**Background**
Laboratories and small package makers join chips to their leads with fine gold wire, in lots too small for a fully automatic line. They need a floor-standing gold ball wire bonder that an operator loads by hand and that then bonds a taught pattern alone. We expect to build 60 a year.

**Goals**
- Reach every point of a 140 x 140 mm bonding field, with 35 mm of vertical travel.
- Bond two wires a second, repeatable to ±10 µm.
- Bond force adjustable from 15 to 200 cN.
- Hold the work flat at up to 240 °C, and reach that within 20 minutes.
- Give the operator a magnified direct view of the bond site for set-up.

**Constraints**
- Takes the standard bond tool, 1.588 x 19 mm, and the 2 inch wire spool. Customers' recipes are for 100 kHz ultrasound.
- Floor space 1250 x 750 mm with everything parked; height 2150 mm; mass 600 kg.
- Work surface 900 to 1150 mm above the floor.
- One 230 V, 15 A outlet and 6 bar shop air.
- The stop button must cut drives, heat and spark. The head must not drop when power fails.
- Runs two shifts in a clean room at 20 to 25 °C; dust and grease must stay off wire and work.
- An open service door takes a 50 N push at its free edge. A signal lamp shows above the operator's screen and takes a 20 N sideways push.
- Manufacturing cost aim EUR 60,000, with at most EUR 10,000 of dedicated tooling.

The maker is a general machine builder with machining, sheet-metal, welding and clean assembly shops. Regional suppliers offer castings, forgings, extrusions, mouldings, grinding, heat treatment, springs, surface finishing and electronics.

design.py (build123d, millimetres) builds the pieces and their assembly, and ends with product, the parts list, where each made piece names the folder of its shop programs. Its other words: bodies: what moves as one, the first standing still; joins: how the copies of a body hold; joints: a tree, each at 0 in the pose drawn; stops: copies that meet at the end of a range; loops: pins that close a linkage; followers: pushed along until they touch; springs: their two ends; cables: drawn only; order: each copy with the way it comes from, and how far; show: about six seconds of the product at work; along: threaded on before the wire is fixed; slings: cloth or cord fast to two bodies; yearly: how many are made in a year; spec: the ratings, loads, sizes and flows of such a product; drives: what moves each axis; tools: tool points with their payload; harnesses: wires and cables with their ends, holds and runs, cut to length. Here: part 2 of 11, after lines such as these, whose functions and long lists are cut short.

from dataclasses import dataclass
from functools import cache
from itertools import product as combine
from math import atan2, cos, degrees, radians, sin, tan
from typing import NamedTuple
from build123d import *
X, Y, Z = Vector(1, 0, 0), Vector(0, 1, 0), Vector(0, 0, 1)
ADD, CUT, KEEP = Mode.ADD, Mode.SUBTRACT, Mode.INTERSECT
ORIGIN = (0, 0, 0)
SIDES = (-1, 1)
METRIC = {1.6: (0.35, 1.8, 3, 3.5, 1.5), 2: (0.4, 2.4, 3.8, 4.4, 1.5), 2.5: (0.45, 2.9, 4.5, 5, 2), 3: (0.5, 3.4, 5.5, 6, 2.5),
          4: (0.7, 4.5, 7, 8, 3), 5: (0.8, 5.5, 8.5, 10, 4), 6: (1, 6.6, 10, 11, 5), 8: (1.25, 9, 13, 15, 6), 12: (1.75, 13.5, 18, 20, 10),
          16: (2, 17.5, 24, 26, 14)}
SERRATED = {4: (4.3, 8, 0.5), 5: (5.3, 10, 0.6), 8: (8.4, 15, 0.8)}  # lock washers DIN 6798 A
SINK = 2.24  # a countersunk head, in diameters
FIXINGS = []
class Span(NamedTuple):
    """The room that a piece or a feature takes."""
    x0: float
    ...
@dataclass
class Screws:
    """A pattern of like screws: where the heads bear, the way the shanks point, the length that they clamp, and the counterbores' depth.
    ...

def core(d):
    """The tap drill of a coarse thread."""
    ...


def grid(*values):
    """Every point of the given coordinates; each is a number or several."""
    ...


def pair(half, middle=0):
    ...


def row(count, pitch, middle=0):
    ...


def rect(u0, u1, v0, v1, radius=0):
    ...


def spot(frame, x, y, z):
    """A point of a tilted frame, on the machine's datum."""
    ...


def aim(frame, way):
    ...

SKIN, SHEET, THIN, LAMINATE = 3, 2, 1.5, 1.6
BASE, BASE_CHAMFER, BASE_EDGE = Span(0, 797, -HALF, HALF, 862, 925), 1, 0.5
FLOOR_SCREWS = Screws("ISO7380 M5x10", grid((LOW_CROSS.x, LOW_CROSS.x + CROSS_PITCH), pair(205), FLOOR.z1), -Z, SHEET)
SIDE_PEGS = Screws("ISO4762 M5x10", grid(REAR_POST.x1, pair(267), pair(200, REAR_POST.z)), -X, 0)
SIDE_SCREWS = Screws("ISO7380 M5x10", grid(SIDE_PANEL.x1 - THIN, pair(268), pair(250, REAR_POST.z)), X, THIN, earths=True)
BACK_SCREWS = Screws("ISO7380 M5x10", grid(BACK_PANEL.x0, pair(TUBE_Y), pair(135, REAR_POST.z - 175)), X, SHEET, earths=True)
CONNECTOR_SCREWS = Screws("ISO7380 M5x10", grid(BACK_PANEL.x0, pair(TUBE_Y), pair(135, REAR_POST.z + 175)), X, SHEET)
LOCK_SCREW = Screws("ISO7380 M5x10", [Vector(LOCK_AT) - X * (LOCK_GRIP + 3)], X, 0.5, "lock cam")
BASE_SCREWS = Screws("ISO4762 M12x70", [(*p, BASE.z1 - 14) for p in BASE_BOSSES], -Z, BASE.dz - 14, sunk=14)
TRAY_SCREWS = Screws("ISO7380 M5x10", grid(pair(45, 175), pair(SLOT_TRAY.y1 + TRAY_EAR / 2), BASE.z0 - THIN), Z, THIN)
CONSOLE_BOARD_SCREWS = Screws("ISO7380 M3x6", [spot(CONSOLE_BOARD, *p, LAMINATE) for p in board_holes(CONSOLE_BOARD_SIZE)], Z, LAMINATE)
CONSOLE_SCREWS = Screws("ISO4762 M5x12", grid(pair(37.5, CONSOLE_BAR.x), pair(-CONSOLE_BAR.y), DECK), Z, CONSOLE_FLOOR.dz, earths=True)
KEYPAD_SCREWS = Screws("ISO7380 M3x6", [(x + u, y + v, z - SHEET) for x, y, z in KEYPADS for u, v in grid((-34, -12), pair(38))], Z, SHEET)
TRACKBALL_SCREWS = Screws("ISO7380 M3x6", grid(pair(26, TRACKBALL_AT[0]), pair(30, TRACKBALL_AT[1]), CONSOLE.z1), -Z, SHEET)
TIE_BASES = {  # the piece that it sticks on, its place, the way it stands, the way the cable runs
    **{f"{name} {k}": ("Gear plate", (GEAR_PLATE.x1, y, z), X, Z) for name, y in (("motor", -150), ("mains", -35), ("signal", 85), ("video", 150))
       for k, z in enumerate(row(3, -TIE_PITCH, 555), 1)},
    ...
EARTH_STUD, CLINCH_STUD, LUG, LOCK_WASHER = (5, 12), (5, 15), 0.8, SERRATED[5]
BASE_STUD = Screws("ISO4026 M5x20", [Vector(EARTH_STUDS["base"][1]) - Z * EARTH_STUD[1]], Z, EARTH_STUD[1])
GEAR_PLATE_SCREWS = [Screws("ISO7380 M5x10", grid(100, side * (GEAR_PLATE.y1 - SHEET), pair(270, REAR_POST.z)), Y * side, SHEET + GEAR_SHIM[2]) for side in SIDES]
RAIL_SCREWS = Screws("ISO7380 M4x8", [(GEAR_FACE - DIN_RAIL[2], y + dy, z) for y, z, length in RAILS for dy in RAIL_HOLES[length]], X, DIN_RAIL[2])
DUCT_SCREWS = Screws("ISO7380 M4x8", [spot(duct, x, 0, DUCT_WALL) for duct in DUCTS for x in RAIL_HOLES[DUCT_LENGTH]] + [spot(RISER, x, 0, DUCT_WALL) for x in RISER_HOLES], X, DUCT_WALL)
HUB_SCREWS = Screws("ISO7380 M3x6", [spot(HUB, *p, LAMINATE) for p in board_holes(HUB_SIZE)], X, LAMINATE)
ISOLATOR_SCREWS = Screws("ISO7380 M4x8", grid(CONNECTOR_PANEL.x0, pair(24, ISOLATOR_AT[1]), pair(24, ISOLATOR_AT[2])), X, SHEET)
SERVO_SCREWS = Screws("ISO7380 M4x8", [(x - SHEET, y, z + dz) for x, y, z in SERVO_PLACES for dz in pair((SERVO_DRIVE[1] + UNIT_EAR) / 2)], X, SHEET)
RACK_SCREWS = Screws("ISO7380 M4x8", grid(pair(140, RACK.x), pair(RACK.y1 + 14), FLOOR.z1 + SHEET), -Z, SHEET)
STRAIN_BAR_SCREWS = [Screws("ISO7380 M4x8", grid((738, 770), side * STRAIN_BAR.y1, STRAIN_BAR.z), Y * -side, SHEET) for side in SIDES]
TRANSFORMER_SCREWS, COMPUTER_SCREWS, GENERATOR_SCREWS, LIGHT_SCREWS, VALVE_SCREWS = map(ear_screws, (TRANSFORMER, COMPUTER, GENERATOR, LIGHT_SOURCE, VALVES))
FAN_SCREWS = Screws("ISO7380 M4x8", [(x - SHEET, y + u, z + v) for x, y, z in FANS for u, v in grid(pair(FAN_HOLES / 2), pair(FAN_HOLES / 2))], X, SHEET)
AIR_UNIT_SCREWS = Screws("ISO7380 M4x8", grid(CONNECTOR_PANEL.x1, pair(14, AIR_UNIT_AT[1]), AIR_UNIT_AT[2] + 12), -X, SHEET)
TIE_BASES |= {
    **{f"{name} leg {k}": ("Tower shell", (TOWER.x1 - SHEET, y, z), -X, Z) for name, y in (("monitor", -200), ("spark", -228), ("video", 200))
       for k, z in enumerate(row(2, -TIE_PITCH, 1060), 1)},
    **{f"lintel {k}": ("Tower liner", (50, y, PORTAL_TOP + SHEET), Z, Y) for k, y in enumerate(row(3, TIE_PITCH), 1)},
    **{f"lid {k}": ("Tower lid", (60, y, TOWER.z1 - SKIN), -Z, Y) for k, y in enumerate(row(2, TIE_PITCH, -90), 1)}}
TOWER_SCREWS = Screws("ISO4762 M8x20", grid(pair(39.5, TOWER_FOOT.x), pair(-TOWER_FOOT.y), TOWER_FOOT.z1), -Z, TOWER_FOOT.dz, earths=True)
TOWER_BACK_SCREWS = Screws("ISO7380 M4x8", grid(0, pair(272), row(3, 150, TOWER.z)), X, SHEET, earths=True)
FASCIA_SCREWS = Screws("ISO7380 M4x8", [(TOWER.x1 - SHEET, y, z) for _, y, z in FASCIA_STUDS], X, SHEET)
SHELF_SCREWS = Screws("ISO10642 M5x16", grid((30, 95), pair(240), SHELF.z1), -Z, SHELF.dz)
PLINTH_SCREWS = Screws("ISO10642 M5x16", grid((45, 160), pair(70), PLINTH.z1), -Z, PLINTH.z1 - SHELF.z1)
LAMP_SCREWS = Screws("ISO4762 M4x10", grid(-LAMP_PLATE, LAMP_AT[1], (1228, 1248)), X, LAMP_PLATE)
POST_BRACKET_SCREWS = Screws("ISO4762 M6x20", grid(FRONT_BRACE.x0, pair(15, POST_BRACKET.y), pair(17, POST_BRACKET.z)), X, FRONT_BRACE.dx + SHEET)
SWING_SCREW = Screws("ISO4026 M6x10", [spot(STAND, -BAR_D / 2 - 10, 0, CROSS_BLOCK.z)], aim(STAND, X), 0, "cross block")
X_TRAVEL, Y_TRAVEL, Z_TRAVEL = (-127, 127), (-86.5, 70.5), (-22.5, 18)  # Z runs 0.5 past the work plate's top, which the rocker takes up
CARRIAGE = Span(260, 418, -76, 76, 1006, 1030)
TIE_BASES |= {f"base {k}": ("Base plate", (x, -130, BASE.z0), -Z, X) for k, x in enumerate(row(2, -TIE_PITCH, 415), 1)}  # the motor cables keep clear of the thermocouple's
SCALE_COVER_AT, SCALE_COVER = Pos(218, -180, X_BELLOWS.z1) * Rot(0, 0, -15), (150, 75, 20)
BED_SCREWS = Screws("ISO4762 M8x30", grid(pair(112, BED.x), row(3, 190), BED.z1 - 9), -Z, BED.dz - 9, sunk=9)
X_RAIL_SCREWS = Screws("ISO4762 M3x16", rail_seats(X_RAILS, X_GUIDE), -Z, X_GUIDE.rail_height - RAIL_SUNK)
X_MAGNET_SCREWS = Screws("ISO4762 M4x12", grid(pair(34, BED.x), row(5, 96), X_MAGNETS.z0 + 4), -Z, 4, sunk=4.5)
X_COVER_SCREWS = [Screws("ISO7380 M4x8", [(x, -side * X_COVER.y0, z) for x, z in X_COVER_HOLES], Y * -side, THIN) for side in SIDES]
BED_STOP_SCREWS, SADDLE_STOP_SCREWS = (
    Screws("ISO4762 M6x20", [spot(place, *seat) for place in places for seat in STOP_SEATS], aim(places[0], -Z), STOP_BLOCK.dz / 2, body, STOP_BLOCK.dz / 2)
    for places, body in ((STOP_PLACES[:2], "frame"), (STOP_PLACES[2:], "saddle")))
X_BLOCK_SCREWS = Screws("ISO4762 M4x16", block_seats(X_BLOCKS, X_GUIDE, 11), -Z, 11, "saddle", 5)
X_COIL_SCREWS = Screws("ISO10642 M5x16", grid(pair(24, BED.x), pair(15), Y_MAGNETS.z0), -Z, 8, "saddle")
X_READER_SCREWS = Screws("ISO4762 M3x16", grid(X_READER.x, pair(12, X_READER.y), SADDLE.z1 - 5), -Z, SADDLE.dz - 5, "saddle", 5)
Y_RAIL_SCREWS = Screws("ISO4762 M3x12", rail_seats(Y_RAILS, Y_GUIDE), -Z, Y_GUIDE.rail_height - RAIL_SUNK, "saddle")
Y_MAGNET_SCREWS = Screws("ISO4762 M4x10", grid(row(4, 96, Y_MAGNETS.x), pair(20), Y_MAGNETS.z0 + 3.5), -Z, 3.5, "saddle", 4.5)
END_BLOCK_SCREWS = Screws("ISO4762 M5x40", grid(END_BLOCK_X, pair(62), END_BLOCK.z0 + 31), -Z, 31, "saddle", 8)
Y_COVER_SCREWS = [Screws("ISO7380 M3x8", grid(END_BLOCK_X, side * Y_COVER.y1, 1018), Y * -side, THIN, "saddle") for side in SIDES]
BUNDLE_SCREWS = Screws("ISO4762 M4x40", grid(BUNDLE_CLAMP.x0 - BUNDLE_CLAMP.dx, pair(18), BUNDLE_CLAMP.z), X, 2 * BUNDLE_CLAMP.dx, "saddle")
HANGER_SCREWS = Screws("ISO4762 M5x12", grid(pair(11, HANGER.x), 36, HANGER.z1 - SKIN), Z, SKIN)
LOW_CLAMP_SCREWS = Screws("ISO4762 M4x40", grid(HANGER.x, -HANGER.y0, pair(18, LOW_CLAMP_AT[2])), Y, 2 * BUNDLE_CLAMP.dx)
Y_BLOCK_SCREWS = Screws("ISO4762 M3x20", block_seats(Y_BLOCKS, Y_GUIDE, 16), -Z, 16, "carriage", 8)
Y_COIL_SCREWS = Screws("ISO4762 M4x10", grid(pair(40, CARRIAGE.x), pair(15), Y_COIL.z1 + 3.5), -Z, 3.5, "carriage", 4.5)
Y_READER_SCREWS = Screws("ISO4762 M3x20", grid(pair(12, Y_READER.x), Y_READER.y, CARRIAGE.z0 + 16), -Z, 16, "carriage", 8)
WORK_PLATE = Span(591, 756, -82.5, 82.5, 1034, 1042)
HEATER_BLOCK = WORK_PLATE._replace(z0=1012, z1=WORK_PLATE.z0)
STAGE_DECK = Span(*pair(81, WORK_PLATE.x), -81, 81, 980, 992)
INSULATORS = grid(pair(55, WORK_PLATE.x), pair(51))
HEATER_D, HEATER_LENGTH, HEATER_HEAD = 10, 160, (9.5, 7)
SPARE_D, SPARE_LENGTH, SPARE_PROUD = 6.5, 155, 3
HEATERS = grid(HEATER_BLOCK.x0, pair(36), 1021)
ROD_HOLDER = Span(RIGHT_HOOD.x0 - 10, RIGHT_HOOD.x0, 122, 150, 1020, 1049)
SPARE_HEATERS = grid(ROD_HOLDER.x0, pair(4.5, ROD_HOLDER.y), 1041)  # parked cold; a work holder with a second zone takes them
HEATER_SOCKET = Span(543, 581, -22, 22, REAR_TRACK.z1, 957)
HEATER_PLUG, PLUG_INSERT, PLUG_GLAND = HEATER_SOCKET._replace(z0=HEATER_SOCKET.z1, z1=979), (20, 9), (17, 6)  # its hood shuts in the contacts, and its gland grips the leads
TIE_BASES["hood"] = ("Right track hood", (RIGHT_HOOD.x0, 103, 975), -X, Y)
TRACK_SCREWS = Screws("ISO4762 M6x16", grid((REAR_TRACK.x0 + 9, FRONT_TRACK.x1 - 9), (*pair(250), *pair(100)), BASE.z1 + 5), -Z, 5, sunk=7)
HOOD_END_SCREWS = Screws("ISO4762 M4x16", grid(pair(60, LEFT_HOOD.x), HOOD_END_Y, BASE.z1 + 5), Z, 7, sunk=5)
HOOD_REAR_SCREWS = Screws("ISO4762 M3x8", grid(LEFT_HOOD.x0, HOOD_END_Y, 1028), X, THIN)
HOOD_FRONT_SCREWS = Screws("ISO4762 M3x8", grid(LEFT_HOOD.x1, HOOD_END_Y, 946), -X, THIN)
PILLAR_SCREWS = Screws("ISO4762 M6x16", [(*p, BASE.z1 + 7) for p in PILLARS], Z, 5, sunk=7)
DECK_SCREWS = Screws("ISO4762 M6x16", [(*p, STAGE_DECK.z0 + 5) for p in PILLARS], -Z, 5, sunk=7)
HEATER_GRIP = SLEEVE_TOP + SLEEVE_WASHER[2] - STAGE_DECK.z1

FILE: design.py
HEATER_SCREWS = Screws("ISO4762 M4x40", [(*p, STAGE_DECK.z1 + HEATER_GRIP) for p in INSULATORS], -Z, HEATER_GRIP)
WORK_PLATE_SCREWS = Screws("ISO10642 M3x16", grid(pair(76, WORK_PLATE.x), 0, WORK_PLATE.z1) + grid(WORK_PLATE.x, pair(76), WORK_PLATE.z1)
                           + grid(pair(76, WORK_PLATE.x), 76, WORK_PLATE.z1), -Z, WORK_PLATE.dz)
SKIRT_SCREWS = Screws("ISO7380 M3x8", grid(WORK_PLATE.x1, pair(40), STAGE_DECK.z), -X, THIN)
ROD_HOLDER_SCREWS = Screws("ISO4762 M3x16", grid(ROD_HOLDER.x0, pair(8, ROD_HOLDER.y), 1026), X, ROD_HOLDER.dx + THIN)
CARTRIDGE_SCREWS = Screws("ISO4026 M3x4", [(x + 12, y, z - HEATER_D / 2 - 4) for x, y, z in HEATERS], Z, 0)
SOCKET_SCREWS = Screws("ISO4762 M3x12", grid(HEATER_SOCKET.x, pair(17.5), BASE.z1 + 5), Z, 7, sunk=5)
HEATER_PLUG_SCREWS = Screws("ISO4762 M3x30", grid(pair(14, HEATER_PLUG.x), 0, HEATER_PLUG.z1), -Z, HEATER_PLUG.dz)
HEATER_EARTH_SCREW = Screws("ISO4762 M4x10", [(HEATER_BLOCK.x0 - LUG - SERRATED[4][2], 56, HEATER_BLOCK.z)], X, LUG + SERRATED[4][2])
SPARE_SCREWS = Screws("ISO4026 M3x4", [(ROD_HOLDER.x, y, z + SPARE_D / 2 + 4) for _, y, z in SPARE_HEATERS], -Z, 0)

# ---------------------------------------------------------------- Sizes: head housing and Z axis
HOUSING = Span(CARRIAGE.x0, 524, -47, 47, CARRIAGE.z1, 1235)
CHIN, SHOULDER, HOUSING_WALL, NOSE_WALL = 1075, 102, 10, 26  # the back slopes at 45 degrees over the shoulder
HOUSING_LINE = [(HOUSING.x0, HOUSING.z0), (CARRIAGE.x1, HOUSING.z0), (CARRIAGE.x1, CHIN, 3), (HOUSING.x1, CHIN), (HOUSING.x1, HOUSING.z1),
                (HOUSING.x0 + SHOULDER, HOUSING.z1), (HOUSING.x0, HOUSING.z1 - SHOULDER)]
HOUSING_SIDE = HOUSING.y1 + SKIN
SLOPE = Pos(HOUSING.x0, 0, HOUSING.z1 - SHOULDER) * Rot(0, -45, 0)  # x runs up the slope, z out of it
HOUSING_DOWELS = grid(pair(55, CARRIAGE.x), -41, HOUSING.z0)
BUNDLE_HOLE, BUNDLE_HOLE_D = SLOPE * Pos(58, -8, 0), 36
SPARK_HOLE = SLOPE * Pos(58, 30, 0)
HEAD_PLUGS = [SLOPE * Pos(112, y, 0) for y in (-22, 6)]
SOCKET_FLANGE, SOCKET_SHELL, SOCKET_PITCH = Span(*pair(19.6), *pair(6.25), 0, 1), Span(*pair(12.5), *pair(4), -HOUSING_WALL, 7), 33.3  # D-sub 15, IEC 60807-3
SOCKET_CUTOUT = rect(*pair(13.5), *pair(5), 3.5)
JACK_THREAD, JACK_HEX, JACK_STUD, PLUG_SHOULDER = 3, (5, 6), 6, 19  # the jack posts hold each socket, and take its plug's two screws
JACK_POSTS = [place * Pos(x, 0, SOCKET_FLANGE.z1) for place in HEAD_PLUGS for x in pair(SOCKET_PITCH / 2)]
JACK_TOP, JACK_DEPTH = SOCKET_FLANGE.z1 + JACK_HEX[1], 5
TOP_HOLE_AT, TOP_HOLE_D = (442, 0, HOUSING.z1), 50
SERVICE_SOCKET, SERVICE_STUB = Span(466, 485, -40, -28, HOUSING.z1, HOUSING.z1 + 10), (8, 14)
FIXED_WAY = Span(HOUSING.x1, 539, -42, -28, 1080.5, 1230.5)  # crossed-roller guide, size 6 x 150; the ways stand 47.5 apart at most, of the 48 that it allows
MOVING_WAY = Span(525, 540, -27, -12, 1110, 1260)
WAY_PITCH, WAY_HOLE = 50, 6  # the standard's holes, and their distance from a way's back
WAY_CHANNEL = Span(HOUSING.x1, 536, FIXED_WAY.y0 - 0.3, -FIXED_WAY.y0, CHIN, HOUSING.z1)  # its right wall is the datum; its left wall takes the preload screws
Z_PLATE = Span(MOVING_WAY.x1, 552, -52, 69, 1110, 1275)
Z_PLATE_LINE = [(Z_PLATE.y0, Z_PLATE.z0), (Z_PLATE.y1, Z_PLATE.z0), (Z_PLATE.y1, 1148), (47, 1148, 10), (47, 1258, 8), (Z_PLATE.y1, 1258),
                (Z_PLATE.y1, Z_PLATE.z1), (-12, Z_PLATE.z1, 14), (Z_PLATE.y0, 1232, 10)]
Z_RIB = Span(Z_PLATE.x0 - 2, Z_PLATE.x0, *pair(-MOVING_WAY.y1), MOVING_WAY.z0, MOVING_WAY.z1)  # both moving ways are set against it
Z_POCKET = Span(Z_PLATE.x, Z_PLATE.x1, -2, 11, 1228, 1256)
CAGE_STOP = Span(528, 553, 25, 35, MOVING_WAY.z1 + 0.5, Z_PLATE.z1 + 3)
DRIVE_ARM = Span(446, Z_RIB.x0, -11, 11, 1187, 1199)
STOP_PAD = (10, 3)
ARM_SLOT = Span(HOUSING.x1 - NOSE_WALL - 12, HOUSING.x1, -15, 15, DRIVE_ARM.z0 + Z_TRAVEL[0] - STOP_PAD[1], DRIVE_ARM.z1 + Z_TRAVEL[1] + STOP_PAD[1])
STOP_PAD_X = HOUSING.x1 - 6
# The head weighs 37 N. The magnetic counterbalance gives 22 N and the lift spring 21 to 17 N, so that it rises when the power fails.
LIFT_SPRING_AT, LIFT_BORE, LIFT_THREAD, LIFT_GUIDE = (506, 0, CHIN + 12), 10.2, 22, (7, 50, 4, 8)
LIFT_SPRING, LIFT_SPRING_FREE, LIFT_SPRING_COILS = (7.8, 9.4, DRIVE_ARM.z0 - LIFT_SPRING_AT[2]), 260, 56
# The Z motor's 530 turns (5.6 ohms) cut 2.1 mWb over their length, which gives 19 N an ampere. They cover the pole plate through the whole stroke.
Z_MOTOR_AT = (457, 0, CHIN + HOUSING_WALL)
Z_CUP, Z_CUP_FLOOR, Z_CUP_BEVEL, Z_CORE_SEAT = (66, 80), 11, 10, (55.1, 1)
Z_MAGNET, Z_CORE, Z_POLE = (55, 20), 23, 14
Z_POLE_Z = Z_CUP_FLOOR + Z_CORE + Z_MAGNET[1]
Z_WINDING, Z_WINDING_Z, Z_TURNS, Z_WIRE, Z_AMPS = (56, 65, 58), Z_POLE_Z - Z_TRAVEL[1], 530, 0.63, 2.5
COIL_CAP_AT = Vector(Z_MOTOR_AT) + Z * (Z_WINDING_Z + Z_WINDING[2])
COIL_CAP, CAP_SPIGOT, CAP_HUB_D = (62, 2), 2.5, 22
CAP_VENTS, CAP_VENT_D = grid(pair(13.5), pair(13.5), -CAP_SPIGOT), 8  # the air over the pole plate leaves through them
SCALE_CARRIER = Span(526, Z_PLATE.x0, 51, Z_PLATE.y1, 1125, Z_PLATE.z1)
HEAD_DOWEL = (3, 16)
CARRIER_DOWELS = grid(Z_PLATE.x0, SCALE_CARRIER.y, (1141, 1262))
Z_SCALE = Span(SCALE_CARRIER.x0 - 0.5, SCALE_CARRIER.x0, 57, 65, 1135, 1215)
READER_BLOCK = Span(480, 508, HOUSING_SIDE, 69, 1138, 1210)
READER_SHELF = Span(496, HOUSING.x1, HOUSING_SIDE, 55, 1102, READER_BLOCK.z1)
Z_READER = Span(509, Z_SCALE.x0 - 0.8, READER_SHELF.y1, 67, 1153, 1193)
Z_INTERFACE = Z_READER._replace(z0=1104, z1=1146, x1=523)
READER_BACK = Z_INTERFACE._replace(y1=Z_READER.y0 + 3.5, z0=Z_INTERFACE.z1, z1=1203)
BALANCER_AT, BALANCER = (529, -60.5, 1125), (20, 104)
SLIDER_D = 12
BALANCER_LUGS = (1136, 1204)
SPRING_FOOT = Span(521, Z_PLATE.x1, -68, Z_PLATE.y0, 1074, 1105)
HEAD_THROTTLE_AT, FITTING_DEPTH = (Z_PLATE.x, Z_PLATE.y0, 1138), 6
NOZZLE_TUBE, NOZZLE_BEND = (2, 3), 9
NOZZLE_Y = -29
NOZZLE_PATH = [Vector(Z_PLATE.x, NOZZLE_Y, Z_PLATE.z0 + 12), Vector(Z_PLATE.x, NOZZLE_Y, 1098), Vector(578, -17, 1089)]  # it points at the piezo rings
CABLE_BRACKET = Span(346, 397, -18, 2, HOUSING.z0 + HOUSING_WALL, 1140)
TIE_TAB, TIE_POST = 1.5, (9, 8)  # the post's place and height
TIE_BASES |= {f"housing {k}": ("Right housing side", (x, HOUSING.y1, z), -Y, along) for k, (x, z, along) in enumerate(((392, 1090, Z), (378, 1181, X)), 1)}
COIL_AIR_AT, COIL_JET_Y, LONG_REACH = (557.5, -44, 1138), -23, 15
SIDE_HOLES = [(365, 1230), (424, 1230), (491, 1230), (515, 1230), (355, 1221), (311, 1177), (269, 1135), (265, 1121), (265, 1054), (413, 1054), (424, 1080), (492, 1080), (515, 1083)]
SPARE_HOLES, SPARE_THREAD = [(481, 1230), (415, 1150)], 3  # for cable clips

HOUSING_SCREWS = Screws("ISO4762 M6x20", grid(pair(26, CARRIAGE.x), pair(37), HOUSING.z0 + HOUSING_WALL), -Z, HOUSING_WALL, "carriage")
HOUSING_SIDE_SCREWS = [Screws("ISO4762 M2.5x8", [(x, side * HOUSING_SIDE, z) for x, z in SIDE_HOLES], Y * -side, SKIN, "carriage") for side in SIDES]
HOUSING_NOSE_SCREWS = [Screws("ISO10642 M4x10", grid(503, side * HOUSING_SIDE, (1083, 1141, 1228)), Y * -side, SKIN, "carriage") for side in SIDES]
JACK_SCREWS = Screws("ISO4762 M3x16", [spot(post, 0, 0, PLUG_SHOULDER - SOCKET_FLANGE.z1) for post in JACK_POSTS], aim(SLOPE, -Z), PLUG_SHOULDER - JACK_TOP, "carriage")
LIFT_SCREW = Screws("ISO4026 M12x12", [(*LIFT_SPRING_AT[:2], CHIN)], Z, 0, "carriage")  # seats the lift spring and trims its force
Z_MOTOR_SCREWS = Screws("ISO4762 M5x10", grid(Z_MOTOR_AT[0], pair(20), CHIN + 6), Z, 4, "carriage", 6)
Z_CORE_SCREW = Screws("ISO4762 M6x16", [Vector(Z_MOTOR_AT) + Z * 6.5], Z, Z_CUP_FLOOR - 6.5, "carriage", 6.5)
LEFT_WAY_SCREWS, RIGHT_WAY_SCREWS = (
    Screws("ISO4762 M5x20", grid(FIXED_WAY.x0 + 10, y, row(3, WAY_PITCH, FIXED_WAY.z)), -X, 10, "carriage", 5) for y in pair(-FIXED_WAY.y0 - WAY_HOLE))
KEY_HOLES, KEY_HOLE_D = [(Z_PLATE.x0, seat.Y, seat.Z) for seat in LEFT_WAY_SCREWS.seats[1:]], 9.5  # the left way is tightened through the Z plate, its lowest screw under it
PRELOAD_SCREWS = Screws("ISO4026 M4x5", grid(FIXED_WAY.x, HOUSING.y0, row(5, WAY_PITCH / 2, FIXED_WAY.z)), Y, 0, "carriage")  # set before the left way is tightened
MOVING_WAY_SCREWS = Screws("ISO4762 M6x16", grid(Z_PLATE.x0 + 5.5, pair(WAY_HOLE - MOVING_WAY.y1), row(3, WAY_PITCH, MOVING_WAY.z)), -X, 5.5, "head", 6.5)
CAGE_STOP_SCREW = Screws("ISO10642 M3x8", [(Z_PLATE.x, CAGE_STOP.y, CAGE_STOP.z1)], -Z, CAGE_STOP.z1 - Z_PLATE.z1, "head")
DRIVE_ARM_SCREWS = Screws("ISO4762 M4x20", grid(Z_PLATE.x0 + 7, pair(5.5), DRIVE_ARM.z), -X, 7 + Z_RIB.dx, "head", 5)
Z_COIL_SCREWS = Screws("ISO4762 M4x16", grid(Z_MOTOR_AT[0], pair(5.5), DRIVE_ARM.z0 + 7.5), -Z, 7.5, "head", 4.5)
SCALE_CARRIER_SCREWS = Screws("ISO4762 M3x20", grid(Z_PLATE.x1, SCALE_CARRIER.y, (1135, 1268)), -X, Z_PLATE.dx, "head")
READER_BLOCK_SCREWS = Screws("ISO10642 M3x16", grid(515, READER_SHELF.y1, (1122, 1178)), -Y, READER_SHELF.dy + SKIN, "carriage")  # under the reader
# Fitted, the scale cover lies on the reader block, under the two tie mounts and their screws; its flanges shut the top and the back, and the scale's carrier the front.
SCALE_COVER_SCREWS = Screws("ISO4762 M3x10", grid(503, READER_BLOCK.y1 + TIE_TAB, (1157, 1191)), -Y, TIE_TAB, "carriage")
SCALE_COVER_FITTED = Plane((HOUSING.x1 - SCALE_COVER[1] / 2, READER_BLOCK.y1 + THIN, HOUSING.z1 - SCALE_COVER[0] / 2), Z, -Y).location
TIE_SCREW = Screws("ISO4762 M3x8", [(Z_PLATE.x1 + TIE_TAB, 9, 1263)], -X, TIE_TAB, "head")
ROOF_TIE_SCREW = Screws("ISO7380 M3x6", [(402, 0, HOUSING.z1 - HOUSING_WALL - TIE_TAB)], Z, TIE_TAB, "carriage")
CAP_TIE_SCREW = Screws("ISO7380 M3x6", [COIL_CAP_AT + Vector(0, 18, COIL_CAP[1] + TIE_TAB)], -Z, TIE_TAB, "head")
CABLE_BRACKET_SCREWS = Screws("ISO7380 M4x8", grid((374, 390), CABLE_BRACKET.y, CABLE_BRACKET.z0 + SHEET), -Z, SHEET, "carriage")
Z_READER_SCREWS = Screws("ISO4762 M2.5x8", grid(READER_BACK.x, READER_BACK.y1, (1149.5, 1198)), -Y, READER_BACK.dy, "carriage")
BALANCER_SCREWS = Screws("ISO4762 M3x16", grid(513, -HOUSING_SIDE - 7, BALANCER_LUGS), Y, 7 + SKIN, "carriage")
SPRING_FOOT_SCREWS = Screws("ISO4762 M3x20", grid(Z_PLATE.x, Z_PLATE.y0 - 12.5, (1115, 1124)), Y, 12.5, "head", 3.5)
SLIDER_SCREW = Screws("ISO4762 M4x30", [(*BALANCER_AT[:2], SPRING_FOOT.z1 - 23)], Z, 23, "head", 11)

# ---------------------------------------------------------------- Sizes: bond head
TOOL_X, WIRE_Y, HORN_Z = 677, -8, 1081
HEAD_BODY = Span(Z_PLATE.x1, 594, -44, 22, Z_PLATE.z0, 1227)
BODY_FACE, BODY_BROW, BODY_TOP, BODY_LIP = 572, 1165, 1211, 560
BODY_DOWELS = grid(HEAD_BODY.x0, (-27, 0), 1215)
LEFT_ARM_Y, RIGHT_ARM_Y = (-52, HEAD_BODY.y0), (HEAD_BODY.y1, 33)
BRIDGE = Span(642, 685, LEFT_ARM_Y[0], RIGHT_ARM_Y[0], 1199, 1205)
BRIDGE_LEDGE, ARM_STEP = Span(BRIDGE.x0 - 2, BRIDGE.x1, 13, RIGHT_ARM_Y[0], 1189, BRIDGE.z0), BRIDGE.x0 - 2
BRIDGE_WASHER = (4.3, 8, 0.5)
LEDGE_PINS, LEDGE_PIN = grid(pair(19.5, BRIDGE_LEDGE.x), BRIDGE_LEDGE.y0, BRIDGE_LEDGE.z), (2.5, 16)
LEFT_ARM_LINE = [(557, 1218), (590, 1218), (604, 1208, 8), (ARM_STEP, 1208), (ARM_STEP, BRIDGE.z0, 2), (678, BRIDGE.z0), (678, 1191), (654, 1189, 10), (600, 1161, 10),
                 (582, 1158, 4), (582, 1111, 4), (687, 1111, 2), (687, 1093, 2), (668, 1093), (661, 1102, 4), (582, 1092), (564, 1087, 6), (555, 1118), (563, 1130, 4), (563, 1156, 4), (557, 1162)]
LEFT_ARM_WINDOW = [(576, 1199, 4), (629, 1199, 4), (629, 1184, 4), (603, 1170, 4), (576, 1170, 4)]
LEFT_ARM_HOLES = [(637, 1189), (596, 1103), (613, 1104), (645, 1105.5)]
RIGHT_ARM_LINE = [(557, BRIDGE.z1), (BRIDGE.x1, BRIDGE.z1), (BRIDGE.x1, BRIDGE_LEDGE.z0), (636, BODY_BROW, 6), (557, BODY_BROW)]

# Transducer and rocker. The horn takes a standard bond tool, 1.588 x 19, in a bore of 1.6.
HORN_AT = (600, WIRE_Y, HORN_Z)  # its back face
BARREL_D, HORN_SLIT = 15, 0.5
HORN_NODE, FLANGE_D, FLANGE_SEAT = 12.8, 17.95, 18
FLANGE_BACK, FLANGE_FRONT = pair(0.4, HORN_NODE)
HORN_LINE = [(0, 0), (5.5, 0), (5.5, FLANGE_BACK), (FLANGE_D / 2, FLANGE_BACK), (FLANGE_D / 2, FLANGE_FRONT), (5.5, FLANGE_FRONT), (5.5, 17.5), (4, 17.5),
             (4, 40), (2.2, 52), (2.2, 81), (0, 81)]
TOOL_D, TOOL_LENGTH, TOOL_BORE = 1.588, 19, 1.6
TOOL_TIP = HORN_Z + 2 - TOOL_LENGTH
PIEZO, FOIL, FOIL_TAG, BACK_MASS = (5, 11, 2.5), 0.2, 7.3, 4
STACK = 4 * (PIEZO[2] + FOIL)
STACK_SLEEVE = (4.1, 4.9, 10.4)  # centres the rings, and insulates the foils from the bolt
FORK_GAP, SIDE_PLAY = 15, 0.2  # from the wire to each cheek; a feeler foil on the left cheek sets the rocker's side play while the pivots are locked
ROCKER = Span(600, 618, *pair(FORK_GAP - SIDE_PLAY, WIRE_Y), *pair(11, HORN_Z))
HORN_CLAMP = ROCKER._replace(x0=ROCKER.x1 + 0.2, x1=ROCKER.x1 + 2.7)  # it stands clear of the rocker, so that its spigot presses the flange
ROCKER_LEVER = Span(ROCKER.x0, 606, *pair(6, WIRE_Y), ROCKER.z1, 1192)
ROCKER_PIVOT, ROCKER_LIFT, FLEXURE_D = (609, WIRE_Y, HORN_Z), 1.5, 6
FLEXURE_BORE = 6.02  # each pivot slides in by hand until it is flush with the cheek, with no load on its leaves; a set screw then locks each half
FORK_CHEEK, FORK_WEB, FORK_NOSE = 6, 8, 616
FORK_Y = pair(FORK_GAP + FORK_CHEEK, WIRE_Y)
FORK_LINE = [(BODY_FACE, 1130), (584, 1130, 4), (FORK_NOSE, 1089, 4), (FORK_NOSE, 1074, 5), (602, 1074, 5), (582, 1110, 6), (BODY_FACE, 1110)]
FORK_DOWELS = [(BODY_FACE, WIRE_Y + side * 12, 1120 - side * 6.5) for side in SIDES]
FORCE_COIL_AT, PROBE_AT = (BODY_FACE, WIRE_Y, 1147), (HEAD_BODY.x1, WIRE_Y, 1173)
# The force motor's 600 turns (38 ohms) cut 0.185 mWb over their length, which gives 11 N an ampere; 0.24 A press the tool with 250 cN.
# The coil has 1.0 of room all round, of which the rocker's whole lift takes 0.66.
FORCE_CUP, FORCE_FLOOR, FORCE_SPIGOT = (27.2, 32), 4.5, (10, 1.5)
FORCE_MAGNET, MAGNET_SEAT, POLE_PLATE = (18, 10), (18.1, 0.5), 5
WINDING, WINDING_Z, WINDING_TURNS, WINDING_WIRE, WINDING_AMPS = (21, 25.2, 10), 13.5, 600, 0.16, 0.265
FORMER_BORE, FORMER_FLANGE, FORMER_PILOT = 20, 1, (8, 1.5)
# The probe measures its gap to a steel target: 2.6 at rest and 0.15 at the end of the lift. The computer takes 15 um of change, 11 um at the tool, as touchdown.
PROBE_THREAD, PROBE_SEAT, PROBE_LENGTH, PROBE_PROUD, PROBE_NUT = (8, 1), 22, 22, 2.9, (11, 2.5)
PROBE_TARGET = (11, 0.5)
STOP_WASHER = (3.1, 6.2, 0.8)  # under the stop screw's lock nut, which ends the rocker's lift short of the probe
PROBE_WELL, PROBE_WELL_D = (565, WIRE_Y, BODY_TOP), 7.5  # the probe's leads come up through it

# Wire clamp
CLAMP_BRACKET = Span(556, 649, HEAD_BODY.y1, 30, 1106, 1123)
CLAMP_POST = Span(640, CLAMP_BRACKET.x1, CLAMP_BRACKET.y0, CLAMP_BRACKET.y1, CLAMP_BRACKET.z1, 1136)
CLAMP_CARRIER = Span(628, 648, -18, CLAMP_BRACKET.y0, 1103, 1122)
SETTING_BLOCK, SETTING_FLANGE = Span(CLAMP_BRACKET.x1, 656, 14, 29, 1110, 1121), 2
JAW_Z, JAW_THICK, JAW_PAD = (1094, CLAMP_CARRIER.z0), 3, 0.5
JAW_NOSE, JAW_BROW, JAW_PLAY = [(668, JAW_Z[0], 3.5), (672, 1088), (679.5, 1088), (679.5, 1096)], 664, 0.1
# The plunger acts 21 from the pivot, the spring 9, the pads 33. Opening takes 1.1 N, at the thick wire's setting 1.5 N; warm, the solenoid gives 2.2 N.
JAW_PIVOT, JAW_SWING = (644, -3), 0.9
JAW_TAIL, JAW_PAD_Z = 620, 1091.5
JAW_FACE = WIRE_Y + JAW_PAD + JAW_THICK  # the moving jaw's outer side
JAW_SPRING_AT, JAW_SPRING = (653, JAW_FACE, 1098.5), (2.9, 3.7, 16)
JAW_SPRING_FREE, JAW_SPRING_COILS = 22, 18  # 2.4 N as fitted, which is 66 cN on the wire; for thick wire its screw is turned in 2.2, to 90 cN
JAW_PIN_D, JAW_PIN_SEAT = 3, 2.5
JAW_INSULATOR = (5, 0.5)  # keeps the earthed plunger off the jaw
SOLENOID_MOUNT = Span(612, 634, CLAMP_BRACKET.y1, 51, 1088, 1110)
CLAMP_SOLENOID, CLAMP_STROKE = (16, 18), 0.3

WAND_PIVOT, WAND_CRANK, WAND_SWING, WAND_BUSH = (TOOL_X, LEFT_ARM_Y[1], 1102), 11, 40, (4, 7, 8)
WAND_PLATE = Span(*pair(9, TOOL_X), WAND_PIVOT[1], WAND_PIVOT[1] + THIN, *pair(9, WAND_PIVOT[2]))
WAND_STROKE = round(WAND_CRANK * sin(radians(WAND_SWING)))
WAND_LEVER = Span(*pair(3.5, TOOL_X), -34, -29, 1069, 1123)
WAND_SOLENOID_AT, WAND_SOLENOID = (BODY_FACE, -37, WAND_PIVOT[2] + WAND_CRANK), (13, 52)
WAND_ROD_X, WAND_ROD_D, ROD_THREAD, ROD_NUT = 636, 3, 6, (5.5, 1.5)
WAND_YOKE = Span(TOOL_X - 13, TOOL_X + 3, *pair(2.5, WAND_SOLENOID_AT[1]), *pair(5, WAND_SOLENOID_AT[2]))
WAND_ROD_LENGTH, WAND_PIN = WAND_YOKE.x0 - WAND_ROD_X + 2 * ROD_THREAD, (2, 14)
WAND_POST, PIN_NECK = (2, 26), (1, 0.8, 2)  # the neck takes the spring's hook: diameter, width, distance from the pin's end
WAND_HOOKS = [Vector(x, WAND_LEVER.y1 + 2, z) for x, z in ((629, 1104), (TOOL_X, WAND_SOLENOID_AT[2]))]
WAND_SPRING_AT = Plane(WAND_HOOKS[0], z_dir=WAND_HOOKS[1] - WAND_HOOKS[0]).location * Pos(0, 0, WAND_POST[0] / 2)
WAND_SPRING = (2.4, 3, round((WAND_HOOKS[1] - WAND_HOOKS[0]).length - WAND_PIN[0], 2))
WAND_SPRING_FREE, WAND_SPRING_COILS = 30, 84  # 0.5 N parked and 0.85 N fired, where the solenoid gives 1.1 N and 3 N
WAND_MAGNET_AT, WAND_MAGNET = (WAND_YOKE.x0 + 3, WAND_YOKE.y0, WAND_YOKE.z), (2, 1)
WAND_SENSOR = Span(650, 662, LEFT_ARM_Y[1] - 4, LEFT_ARM_Y[1] + 2, *pair(2, WAND_YOKE.z))  # faces the yoke's magnet when the wand is parked
WAND_CHANNEL, WAND_TERMINAL, TERMINAL_CORNER = (3.5, 18), WAND_LEVER._replace(x0=TOOL_X - 1.5, z1=WAND_LEVER.z0 + 10.5), 1.5
SPARK_GAP, ELECTRODE_D, ELECTRODE_BEND = 0.9, 0.8, 3
PADDLE = (1.96 * ELECTRODE_D, 0.4 * ELECTRODE_D, 6)  # the hammered tip: width, thickness, length
ELECTRODE_Z, ELECTRODE_TIP = WAND_LEVER.z0 + 2.2, TOOL_TIP - SPARK_GAP - PADDLE[1] / 2
ELECTRODE_LINE = [(WAND_LEVER.y0 - 1, ELECTRODE_Z), (WAND_LEVER.y1 + 2, ELECTRODE_Z), (WIRE_Y - 8, ELECTRODE_TIP), (WIRE_Y + 1, ELECTRODE_TIP)]

# Wire supply. The spool's seat is that of the standard 2 inch spool.
SPOOL = Pos(616, WIRE_Y, 1276) * Rot(0, -35, 0)  # the underside of its base
SPOOL_BASE, SPOOL_SEAT, HOOD_HEIGHT, HOOD_TOP_D, HOOD_WALL = (72, 4), 48.8, 95, 67, 1.5
HOOD_SLOT, HOOD_SLOT_Z = (8, 56), 42
SPOOL_RING, SPOOL_RING_Z = (45, 2), SPOOL_BASE[1] + 14  # an O-ring that holds the spool by friction
HOOD_RING, HOOD_RING_Z = (65, 2), SPOOL_BASE[1] + 3  # and one that holds the hood
HOOD_LEAD, HOOD_LEAD_ANGLE = 2, 15  # the lead-in that takes the hood's mouth over its ring, by ISO 3601-2
TAIL_HOLE, TERMINAL = (31, 0, 0), SPOOL * Pos(8, 0, -5) * Rot(0, 90, 0)
SPOOL_POST = Span(586, HEAD_BODY.x1, -29, 3, BODY_TOP, 1255)
POST_HOLES = grid(SPOOL_POST.x1, pair(11, SPOOL_POST.y), 1243)
WIRE_PATH = Pos(676, WIRE_Y, 1104) * Rot(0, -17, 0)  # from the guide tube's mouth upward
GLASS_TUBE, GUIDE_LENGTH, FEED_TUBE = (1.5, 3), 128, (-22, 62)
TENSIONER = Span(-9, 11, -7, 7, 113, 141)
TENSIONER_PORT = (2, TENSIONER.y0, 123)
GUIDE_SEAT, JET_D = 6, 3.5
TENSIONER_BUSH = (4, 6, 6)  # the wire touches only its polished bore
TENSIONER_ARM = Span(SPOOL_POST.x1, 640, WIRE_Y + TENSIONER.y0 - 5, WIRE_Y + TENSIONER.y0, BODY_TOP + 0.5, 1239)
TENSIONER_WINDOW = rect(603, 625, 1220, 1233, 2.5)

# Camera, spot lamp, board
CAMERA_AXIS, LENS_D, CAMERA_CLAMP_TOP, LENS_SLIT = (TOOL_X, -23), 23, 1214, 1.2
CAMERA = Span(*pair(22, CAMERA_AXIS[0]), *pair(22, CAMERA_AXIS[1]), 1307, 1354)
CAMERA_SCREW, CAMERA_SCREW_D = (CAMERA.x1, CAMERA.y, CAMERA.z1 - 7), 5
CAMERA_FLOOR_SCREW = (CAMERA.x1 - 10, CAMERA.y1 - 4.5, CAMERA.z0)
LENS_COLLAR, LENS_COLLAR_D = Span(*pair(20, TOOL_X), *pair(14.5, CAMERA_AXIS[1]), 1295, 1303), 32  # with two spanner flats
LENS_LINE = [(0, 1140), (5, 1140), (5, 1138), (6.2, 1138), (6.2, 1192), (LENS_D / 2, 1192), (LENS_D / 2, 1263), (13, 1264), (13, LENS_COLLAR.z1),
             (13, CAMERA.z0), (12.7, CAMERA.z0), (12.7, CAMERA.z0 + 4), (0, CAMERA.z0 + 4)]  # ends in a C-mount thread
LED_PORT, LED_WAY, LED_TUBE = (*CAMERA_AXIS, 1283), Vector(-1, -1, 0).normalized(), (14, 56)
LINK_LENGTH, LINK_DROP, LINK_TURN, LINK_SIDE, LINK_NOSE, LINK_GAP = 42, 16, -50, 14, 6, 3
BALL_D, BALL_STUD, BALL_REACH, BALL_THREAD, BALL_NUT = 10, 4, 12, 5, (7, 2.2)
UPPER_LINK = Pos(BRIDGE_LEDGE.x, RIGHT_ARM_Y[1] + BALL_REACH, BRIDGE_LEDGE.z) * Rot(0, 0, 90)
LOWER_LINK = Pos(spot(UPPER_LINK, LINK_LENGTH, 0, -LINK_DROP)) * Rot(0, 0, LINK_TURN)
SPOT_HOLDER, FERRULE_D = (19, -22, 13), 13  # diameter, from, to
BALL_STUDS = [UPPER_LINK * Rot(0, -90, 0), LOWER_LINK * Pos(LINK_LENGTH, 0, 0) * Rot(0, 90, 0)]
SPOT_LAMP = LOWER_LINK * Pos(LINK_LENGTH + BALL_REACH + BALL_NUT[1] + SPOT_HOLDER[0] / 2, 0, 0)
THUMB_THREAD, THUMB_Z = 3, 5
BOARD_PLATE = Span(564, 641, RIGHT_ARM_Y[1], 36, 1153, 1218)
BOARD_TIE_HOLE = (600, BOARD_PLATE.y0, BOARD_PLATE.z0 + 4.5)  # for a cable tie
HEAD_BOARD = Span(569, 634, 39, 40.6, 1158, 1212)
HEAD_BOARD_AT = Pos(HEAD_BOARD.x, HEAD_BOARD.y0, HEAD_BOARD.z) * Rot(-90, 0, 0)
BOARD_PLUGS = {"J1": (3, 11), "J2": (26, -9), "J3": (-16, 21), "J4": (-14, -22), "J5": (17, -17)}
BOARD_HOLES = grid(pair(HEAD_BOARD.dx / 2 - 4, HEAD_BOARD.x), pair(HEAD_BOARD.dz / 2 - 4, HEAD_BOARD.z))

HEAD_TOP_SCREWS = Screws("ISO4762 M4x12", grid(BODY_LIP - 4, (-36, 10), 1219), -X, 4, "head", 4)
HEAD_LOW_SCREWS = Screws("ISO4762 M4x20", grid(BODY_FACE - 8, (-36, 12), 1146), -X, 12, "head", 8)
LEFT_ARM_SCREWS = Screws("ISO4762 M3x12", grid(567, LEFT_ARM_Y[1] - 5, (1136, 1164, 1205)), Y, 5, "head", 3)
RIGHT_ARM_SCREWS = Screws("ISO4762 M3x12", grid((563, 586), RIGHT_ARM_Y[0] + 6, (1173, 1197)), -Y, 6, "head", 5)
BRIDGE_SCREWS = Screws("ISO4762 M4x12", [(*p, BRIDGE.z1 + BRIDGE_WASHER[2]) for p in ((648, -48), *grid(pair(15, BRIDGE_LEDGE.x), BRIDGE_LEDGE.y))],
                       -Z, BRIDGE.dz + BRIDGE_WASHER[2], "head")
LEDGE_SCREWS = Screws("ISO4762 M3x12", grid(pair(10, BRIDGE_LEDGE.x), RIGHT_ARM_Y[0] + 7, BRIDGE_LEDGE.z), -Y, 7, "head", 4)
LENS_SCREW = Screws("ISO4762 M4x16", [(CAMERA_AXIS[0] + 18.5, CAMERA_AXIS[1] + 10 + BRIDGE_WASHER[2], 1206.5)], -Y, 10 + BRIDGE_WASHER[2], "head")
FORK_SCREWS = Screws("ISO4762 M4x16", grid(BODY_FACE + FORK_WEB, pair(8, WIRE_Y), 1120), -X, FORK_WEB, "head")
ROCKER_STOP = Screws("ISO4762 M3x20", [(ROCKER_LEVER.x1, WIRE_Y, 1186)], -X, ROCKER_LEVER.x1 - HEAD_BODY.x1, "head")
FORCE_COIL_SCREW = Screws("ISO4762 M3x10", [(ROCKER_LEVER.x1, *FORCE_COIL_AT[1:])], -X, ROCKER_LEVER.dx, "rocker", metal="titanium")  # the magnet must not pull it
ROCKER_PIVOT_SCREWS = Screws("ISO4026 M3x4", grid(ROCKER_PIVOT[0] - FLEXURE_D / 2 - 4, pair(11.5, WIRE_Y), HORN_Z), X, 0, "rocker")  # flat points, 0.15 N m
FORK_PIVOT_SCREWS = Screws("ISO4026 M3x4", grid(FORK_NOSE, pair(FORK_GAP + FORK_CHEEK / 2, WIRE_Y), HORN_Z), -X, 0, "head")  # flat points, 0.15 N m
FORCE_CUP_SCREW = Screws("ISO4762 M4x16", [(HEAD_BODY.x0 + 7.5, *FORCE_COIL_AT[1:])], X, 11, "head", 7.5)
HORN_SCREWS = Screws("ISO4762 M2.5x8", grid(HORN_CLAMP.x1, pair(10, WIRE_Y), pair(7.5, HORN_Z)), -X, HORN_CLAMP.x1 - ROCKER.x1, "rocker")  # tightened with the tool square to a gauge
STACK_SCREW = Screws("ISO4762 M4x20", [Vector(HORN_AT) - X * (STACK + BACK_MASS)], X, STACK + BACK_MASS, "rocker")
TOOL_SCREW = Screws("ISO4762 M1.6x4", [(TOOL_X + 2.2, WIRE_Y + 1.6, HORN_Z)], -Y, 1.6, "rocker")
CLAMP_BRACKET_SCREWS = Screws("ISO4762 M3x12", grid((560, 567), CLAMP_BRACKET.y0 + 5, 1116), -Y, 5, "head", 3)
CARRIER_SCREWS = Screws("ISO4762 M3x12", grid(641, CLAMP_BRACKET.y0 + 5, (1110.5, 1118)), -Y, 5, "head", 3)
SETTING_BLOCK_SCREW = Screws("ISO4762 M2x5", [(SETTING_BLOCK.x0 + SETTING_FLANGE, CLAMP_BRACKET.y, 1114.2)], -X, SETTING_FLANGE, "head")
SETTING_SCREW = Screws("ISO4762 M3x12", [(CLAMP_CARRIER.x1 + 12, 18, 1117)], -X, CLAMP_CARRIER.x1 + 12 - SETTING_BLOCK.x1, "head")
FIXED_JAW_SCREWS = Screws("ISO4762 M2x20", grid((632, 643), -14.5, CLAMP_CARRIER.z0 + 15), -Z, 15, "head", 4)
JAW_SPRING_SCREW = Screws("ISO4762 M2x25", [Vector(JAW_SPRING_AT) + Y * JAW_SPRING[2]], -Y, JAW_SPRING[2] + JAW_THICK + 2 * JAW_PAD, "head")
JAW_STOP = Screws("ISO4762 M1.6x5", [(657.5, JAW_FACE + 1.15, 1097)], -Y, 1.15, "jaw")  # locked 0.15 clear, so that the pads shut on the wire; screwed in, it parts them for cleaning
JAW_LUG_SCREWS = Screws("ISO4762 M2x4", [(661, WIRE_Y - JAW_PAD - JAW_THICK - LUG, JAW_SPRING_AT[2])], Y, LUG, "head")
MOUNT_SCREWS = Screws("ISO4762 M3x10", grid(pair(7, SOLENOID_MOUNT.x), SOLENOID_MOUNT.y0 + 4, 1117), -Y, 4, "head")
SOLENOID_LID_SCREWS = Screws("ISO4762 M2.5x8", grid(pair(8, SOLENOID_MOUNT.x), SOLENOID_MOUNT.y1 + SHEET, pair(8, SOLENOID_MOUNT.z)), -Y, SHEET, "head")
EARTH_SCREWS = Screws("ISO4762 M3x20", grid(CLAMP_BRACKET.x1 + 14, CLAMP_BRACKET.y, 1130), -X, 14, "head")
WAND_PLATE_SCREWS = Screws("ISO4762 M2x5", grid(TOOL_X + 5.5, WAND_PLATE.y1, pair(5.5, WAND_PLATE.z)), -Y, WAND_PLATE.dy, "head")
WAND_SCREWS = Screws("ISO4762 M1.6x8", grid(TOOL_X, WAND_LEVER.y1 - 1.6, pair(3, WAND_PIVOT[2])), -Y, WAND_LEVER.dy - 1.6, "wand", 1.6)
ELECTRODE_SCREW = Screws("ISO4762 M2x4", [(TOOL_X + ELECTRODE_D / 2 + 4, WAND_LEVER.y, ELECTRODE_Z)], -X, 0, "wand")
TERMINAL_SCREW = Screws("ISO4762 M2x10", [(WAND_LEVER.x1 + LUG, WAND_LEVER.y, WAND_TERMINAL.z1 - 3)], -X, LUG + WAND_LEVER.dx, "wand")
SPOOL_POST_SCREWS = Screws("ISO4762 M3x12", grid(580, pair(11, SPOOL_POST.y), BODY_TOP + 6), -Z, 6, "head")
SPOOL_BASE_SCREWS = Screws("ISO10642 M3x12", [spot(SPOOL, -16, y, -5) for y in (-12, 6)], aim(SPOOL, Z), 5, "head")
TENSIONER_ARM_SCREWS = Screws("ISO4762 M3x10", grid(SPOOL_POST.x1 + 4, -25, (1222, 1234)), -X, 4, "head")
TENSIONER_SCREWS = Screws("ISO4762 M2x16", [spot(WIRE_PATH, -6, TENSIONER.y1 - 2, z) for z in pair(9, TENSIONER.z)], -Y, 12, "head", 2)
BOARD_PLATE_SCREWS = Screws("ISO10642 M3x8", grid((600, 624), BOARD_PLATE.y1, 1185), -Y, BOARD_PLATE.dy, "head")
BOARD_SCREWS = Screws("ISO7380 M3x8", [(x, HEAD_BOARD.y1, z) for x, z in BOARD_HOLES[::3]], -Y, HEAD_BOARD.y1 - BOARD_PLATE.y1, "head")

# ---------------------------------------------------------------- Sizes: self-clinching nuts
NUT_HOLES = {4: (5.4, 7.9), 5: (6.4, 8.7)}  # by thread: the hole in the sheet, the nut's body
NUT_SHEETS = {  # the sheet's thickness, and the screws that go into it
    "Cabinet floor": (SHEET, TRANSFORMER_SCREWS, COMPUTER_SCREWS, RACK_SCREWS),
    "Rack bridge": (SHEET, GENERATOR_SCREWS, LIGHT_SCREWS, VALVE_SCREWS, *STRAIN_BAR_SCREWS),
    "Gear plate": (SHEET, RAIL_SCREWS, DUCT_SCREWS, SERVO_SCREWS),
    "Clamp hanger": (SKIN, LOW_CLAMP_SCREWS),
    "Tower shell": (SHEET, TOWER_BACK_SCREWS),
    "Tower back": (SHEET, LAMP_SCREWS),
    "Tower lid": (SKIN, SHELF_SCREWS)}
CLINCH_NUTS = {d: [(sheet, mouth + s.way * thickness, s.way) for sheet, (thickness, *patterns) in NUT_SHEETS.items() for s in patterns if s.d == d for mouth in s.mouths]
               for d in NUT_HOLES}


# ---------------------------------------------------------------- Features, used inside BuildPart

def outline(points):
    """A sketch through (u, v) or (u, v, corner radius)."""
    face = Face(Wire.make_polygon([p[:2] for p in points]))
    for u, v, radius in (p for p in points if len(p) == 3 and p[2]):
        face = face.fillet_2d(radius, [face.vertices().sort_by_distance((u, v, 0))[0]])
    return face


def prism(axis, start, end, points, mode=ADD, frame=Location()):
    """Extrudes an outline along x (points are y, z), y (x, z) or z (x, y)."""
    plane, way = {"x": (Plane.YZ, X), "y": (Plane.XZ, Y), "z": (Plane.XY, Z)}[axis]
    extrude(frame * Pos(way * start) * plane.location * outline(points), end - start, dir=aim(frame, way), mode=mode)


def block(span, mode=ADD, radius=0, axis="z"):
    """A block, with its edges along the axis rounded."""
    k = 2 * "xyz".index(axis)
    prism(axis, *span[k:k + 2], rect(*span[:k], *span[k + 2:], radius), mode)


def rods(starts, way, d, length, mode=ADD):
    with Locations(*[Plane(start, z_dir=way).location for start in starts]):
        Cylinder(d / 2, length, align=(Align.CENTER, Align.CENTER, Align.MIN), mode=mode)


def bores(starts, way, d, depth):
    rods(starts, way, d, depth, CUT)


def turned(points, at=ORIGIN, way=Z, mode=ADD):
    """Revolves an outline of (radius, length along the axis)."""
    revolve(Plane(at, z_dir=way).location * Plane.XZ.location * outline(points), Axis(at, way), mode=mode)


def hexagon(start, way, flats, length, mode=ADD):
    corner = flats / 2 / cos(radians(30))
    points = [(corner * cos(radians(a)), corner * sin(radians(a))) for a in range(0, 360, 60)]
    prism("z", 0, length, points, mode, Plane(start, z_dir=way).location)


def flutes(at, way, d, length, count, flute):
    """The grip of a knob."""
    frame = Plane(at, z_dir=way).location
    bores([spot(frame * Rot(0, 0, (k + 0.5) * 360 / count), d / 2, 0, 0) for k in range(count)], way, flute, length)


def folded(line, t):
    """The section of a sheet that lies left of the line, bent with an inside radius of one thickness."""
    points = [Vector(*p) for p in line]
    ways = [(b - a).normalized() for a, b in zip(points, points[1:])]
    near, far = [], []
    for p, a, b in zip(points, ways[:1] + ways, ways + ways[-1:]):
        q, turn = p + Z.cross(a + b) * (t / (1 + a.dot(b))), a.cross(b).Z
        radii = (0, 0) if abs(turn) < 1e-9 else (2 * t, t) if turn > 0 else (t, 2 * t)
        near.append((p.X, p.Y, radii[0]))
        far.append((q.X, q.Y, radii[1]))
    return near + far[::-1]


def tray(plane, length, width, depth, t, flanges=(0, 90, 180, 270)):
    """A sheet centred on the plane, with flanges folded up on the sides that lie at these angles from its x; corners are relieved."""
    bend, gap = 2 * t, t + 0.2
    half = {0: length / 2, 90: width / 2, 180: length / 2, 270: width / 2}
    reach = lambda side, less: half[side % 360] - less * (side % 360 in flanges)
    prism("z", 0, t, rect(-reach(180, bend), reach(0, bend), -reach(270, bend), reach(90, bend)), frame=plane.location)
    for side in flanges:
        frame, edge = plane.location * Rot(0, 0, side), half[side]
        prism("y", -reach(side - 90, bend), reach(side + 90, bend), folded([(edge - 2 * bend, 0), (edge, 0), (edge, depth)], t), frame=frame)
        prism("y", -reach(side - 90, gap), reach(side + 90, gap), rect(edge - t, edge, bend + 0.5, depth), frame=frame)


def clear(*patterns):
    """Clearance holes, with their counterbores or countersinks."""
    for s in patterns:
        hole, counterbore = METRIC[s.d][1], METRIC[s.d][3]
        bores(s.seats, s.way, hole, s.grip)
        if s.sunk:
            bores(s.seats, -s.way, counterbore, s.sunk)
        if s.standard == "ISO10642":
            for seat in s.seats:
                turned([(0, 0), (SINK * s.d / 2, 0), (0, SINK * s.d / 2)], seat, s.way, CUT)


def gallery(start, way, d, depth):
    """A blind bore that ends in the drill's point."""
    turned([(0, 0), (d / 2, 0), (d / 2, depth), (0, depth + 0.3 * d)], start, way, CUT)


def threaded(mouths, way, d, depth):
    """Tapped holes; the drill runs 2 pitches past the thread."""
    bores(mouths, way, d, depth)
    bores(mouths, way, core(d), depth + 2 * METRIC[d][0])


def tap(*patterns):
    for s in patterns:
        threaded(s.mouths, s.way, s.d, s.thread_depth)


def nut_holes(sheet):
    thickness, *patterns = NUT_SHEETS[sheet]
    for s in patterns:
        bores(s.mouths, s.way, NUT_HOLES[s.d][0], thickness)


# ---------------------------------------------------------------- Standard parts

@cache
def make_screw(kind):
    standard, size = kind.split()
    d, length = map(float, size[1:].split("x"))
    r, cap, key = d / 2, METRIC[d][2] / 2, METRIC[d][4]
    head, key = {"ISO4762": ([(r, 0), (cap, 0), (cap, 0.9 * d), (cap - 0.1 * d, d), (0, d)], key),
                 "ISO7380": ([(r, 0), (0.95 * d, 0), (0.95 * d, 0.1 * d), (0.75 * d, 0.36 * d), (0.42 * d, 0.55 * d), (0, 0.55 * d)], 0.62 * d),
                 "ISO10642": ([(r, r - SINK * r), (SINK * r, 0), (0, 0)], 0.62 * d),
                 "ISO4026": ([(r, 0), (0, 0)], r)}[standard]
    with BuildPart() as part:
        turned([(0, -length), (0.8 * r, -length), (r, 0.2 * r - length), *head])
        hexagon((0, 0, head[-1][1]), -Z, key, 0.45 * d, CUT)
    return part.part


def screws(kind, metal=""):
    """Every copy of that screw, in its place."""
    return [Plane(seat, z_dir=-s.way).location * make_screw(kind) for s in FIXINGS if (s.kind, s.metal) == (kind, metal) for seat in s.seats]


@cache
def make_nut(d, flats, height):
    with BuildPart() as part:
        hexagon(ORIGIN, Z, flats, height)
        bores([ORIGIN], Z, d, height)
    return part.part


@cache
def make_clinch_nut(d):
    shank, body = NUT_HOLES[d]
    with BuildPart() as part:
        turned([(d / 2, -0.9), (shank / 2, -0.9), (shank / 2, 0), (body / 2, 0), (body / 2, 2), (d / 2, 2)])
    return part.part


def clinch_nuts(d):
    return [Plane(seat, z_dir=way).location * make_clinch_nut(d) for _, seat, way in CLINCH_NUTS[d]]


@cache
def make_ring(bore, outside, height):
    """Washers, bushes, spacers and pins."""
    with BuildPart() as part:
        turned(rect(bore / 2, outside / 2, 0, height))
    return part.part


def contact_washers(d):
    return [Plane(seat, z_dir=s.way).location * make_ring(*SERRATED[d]) for s in FIXINGS if s.earths and s.d == d for seat in s.seats]
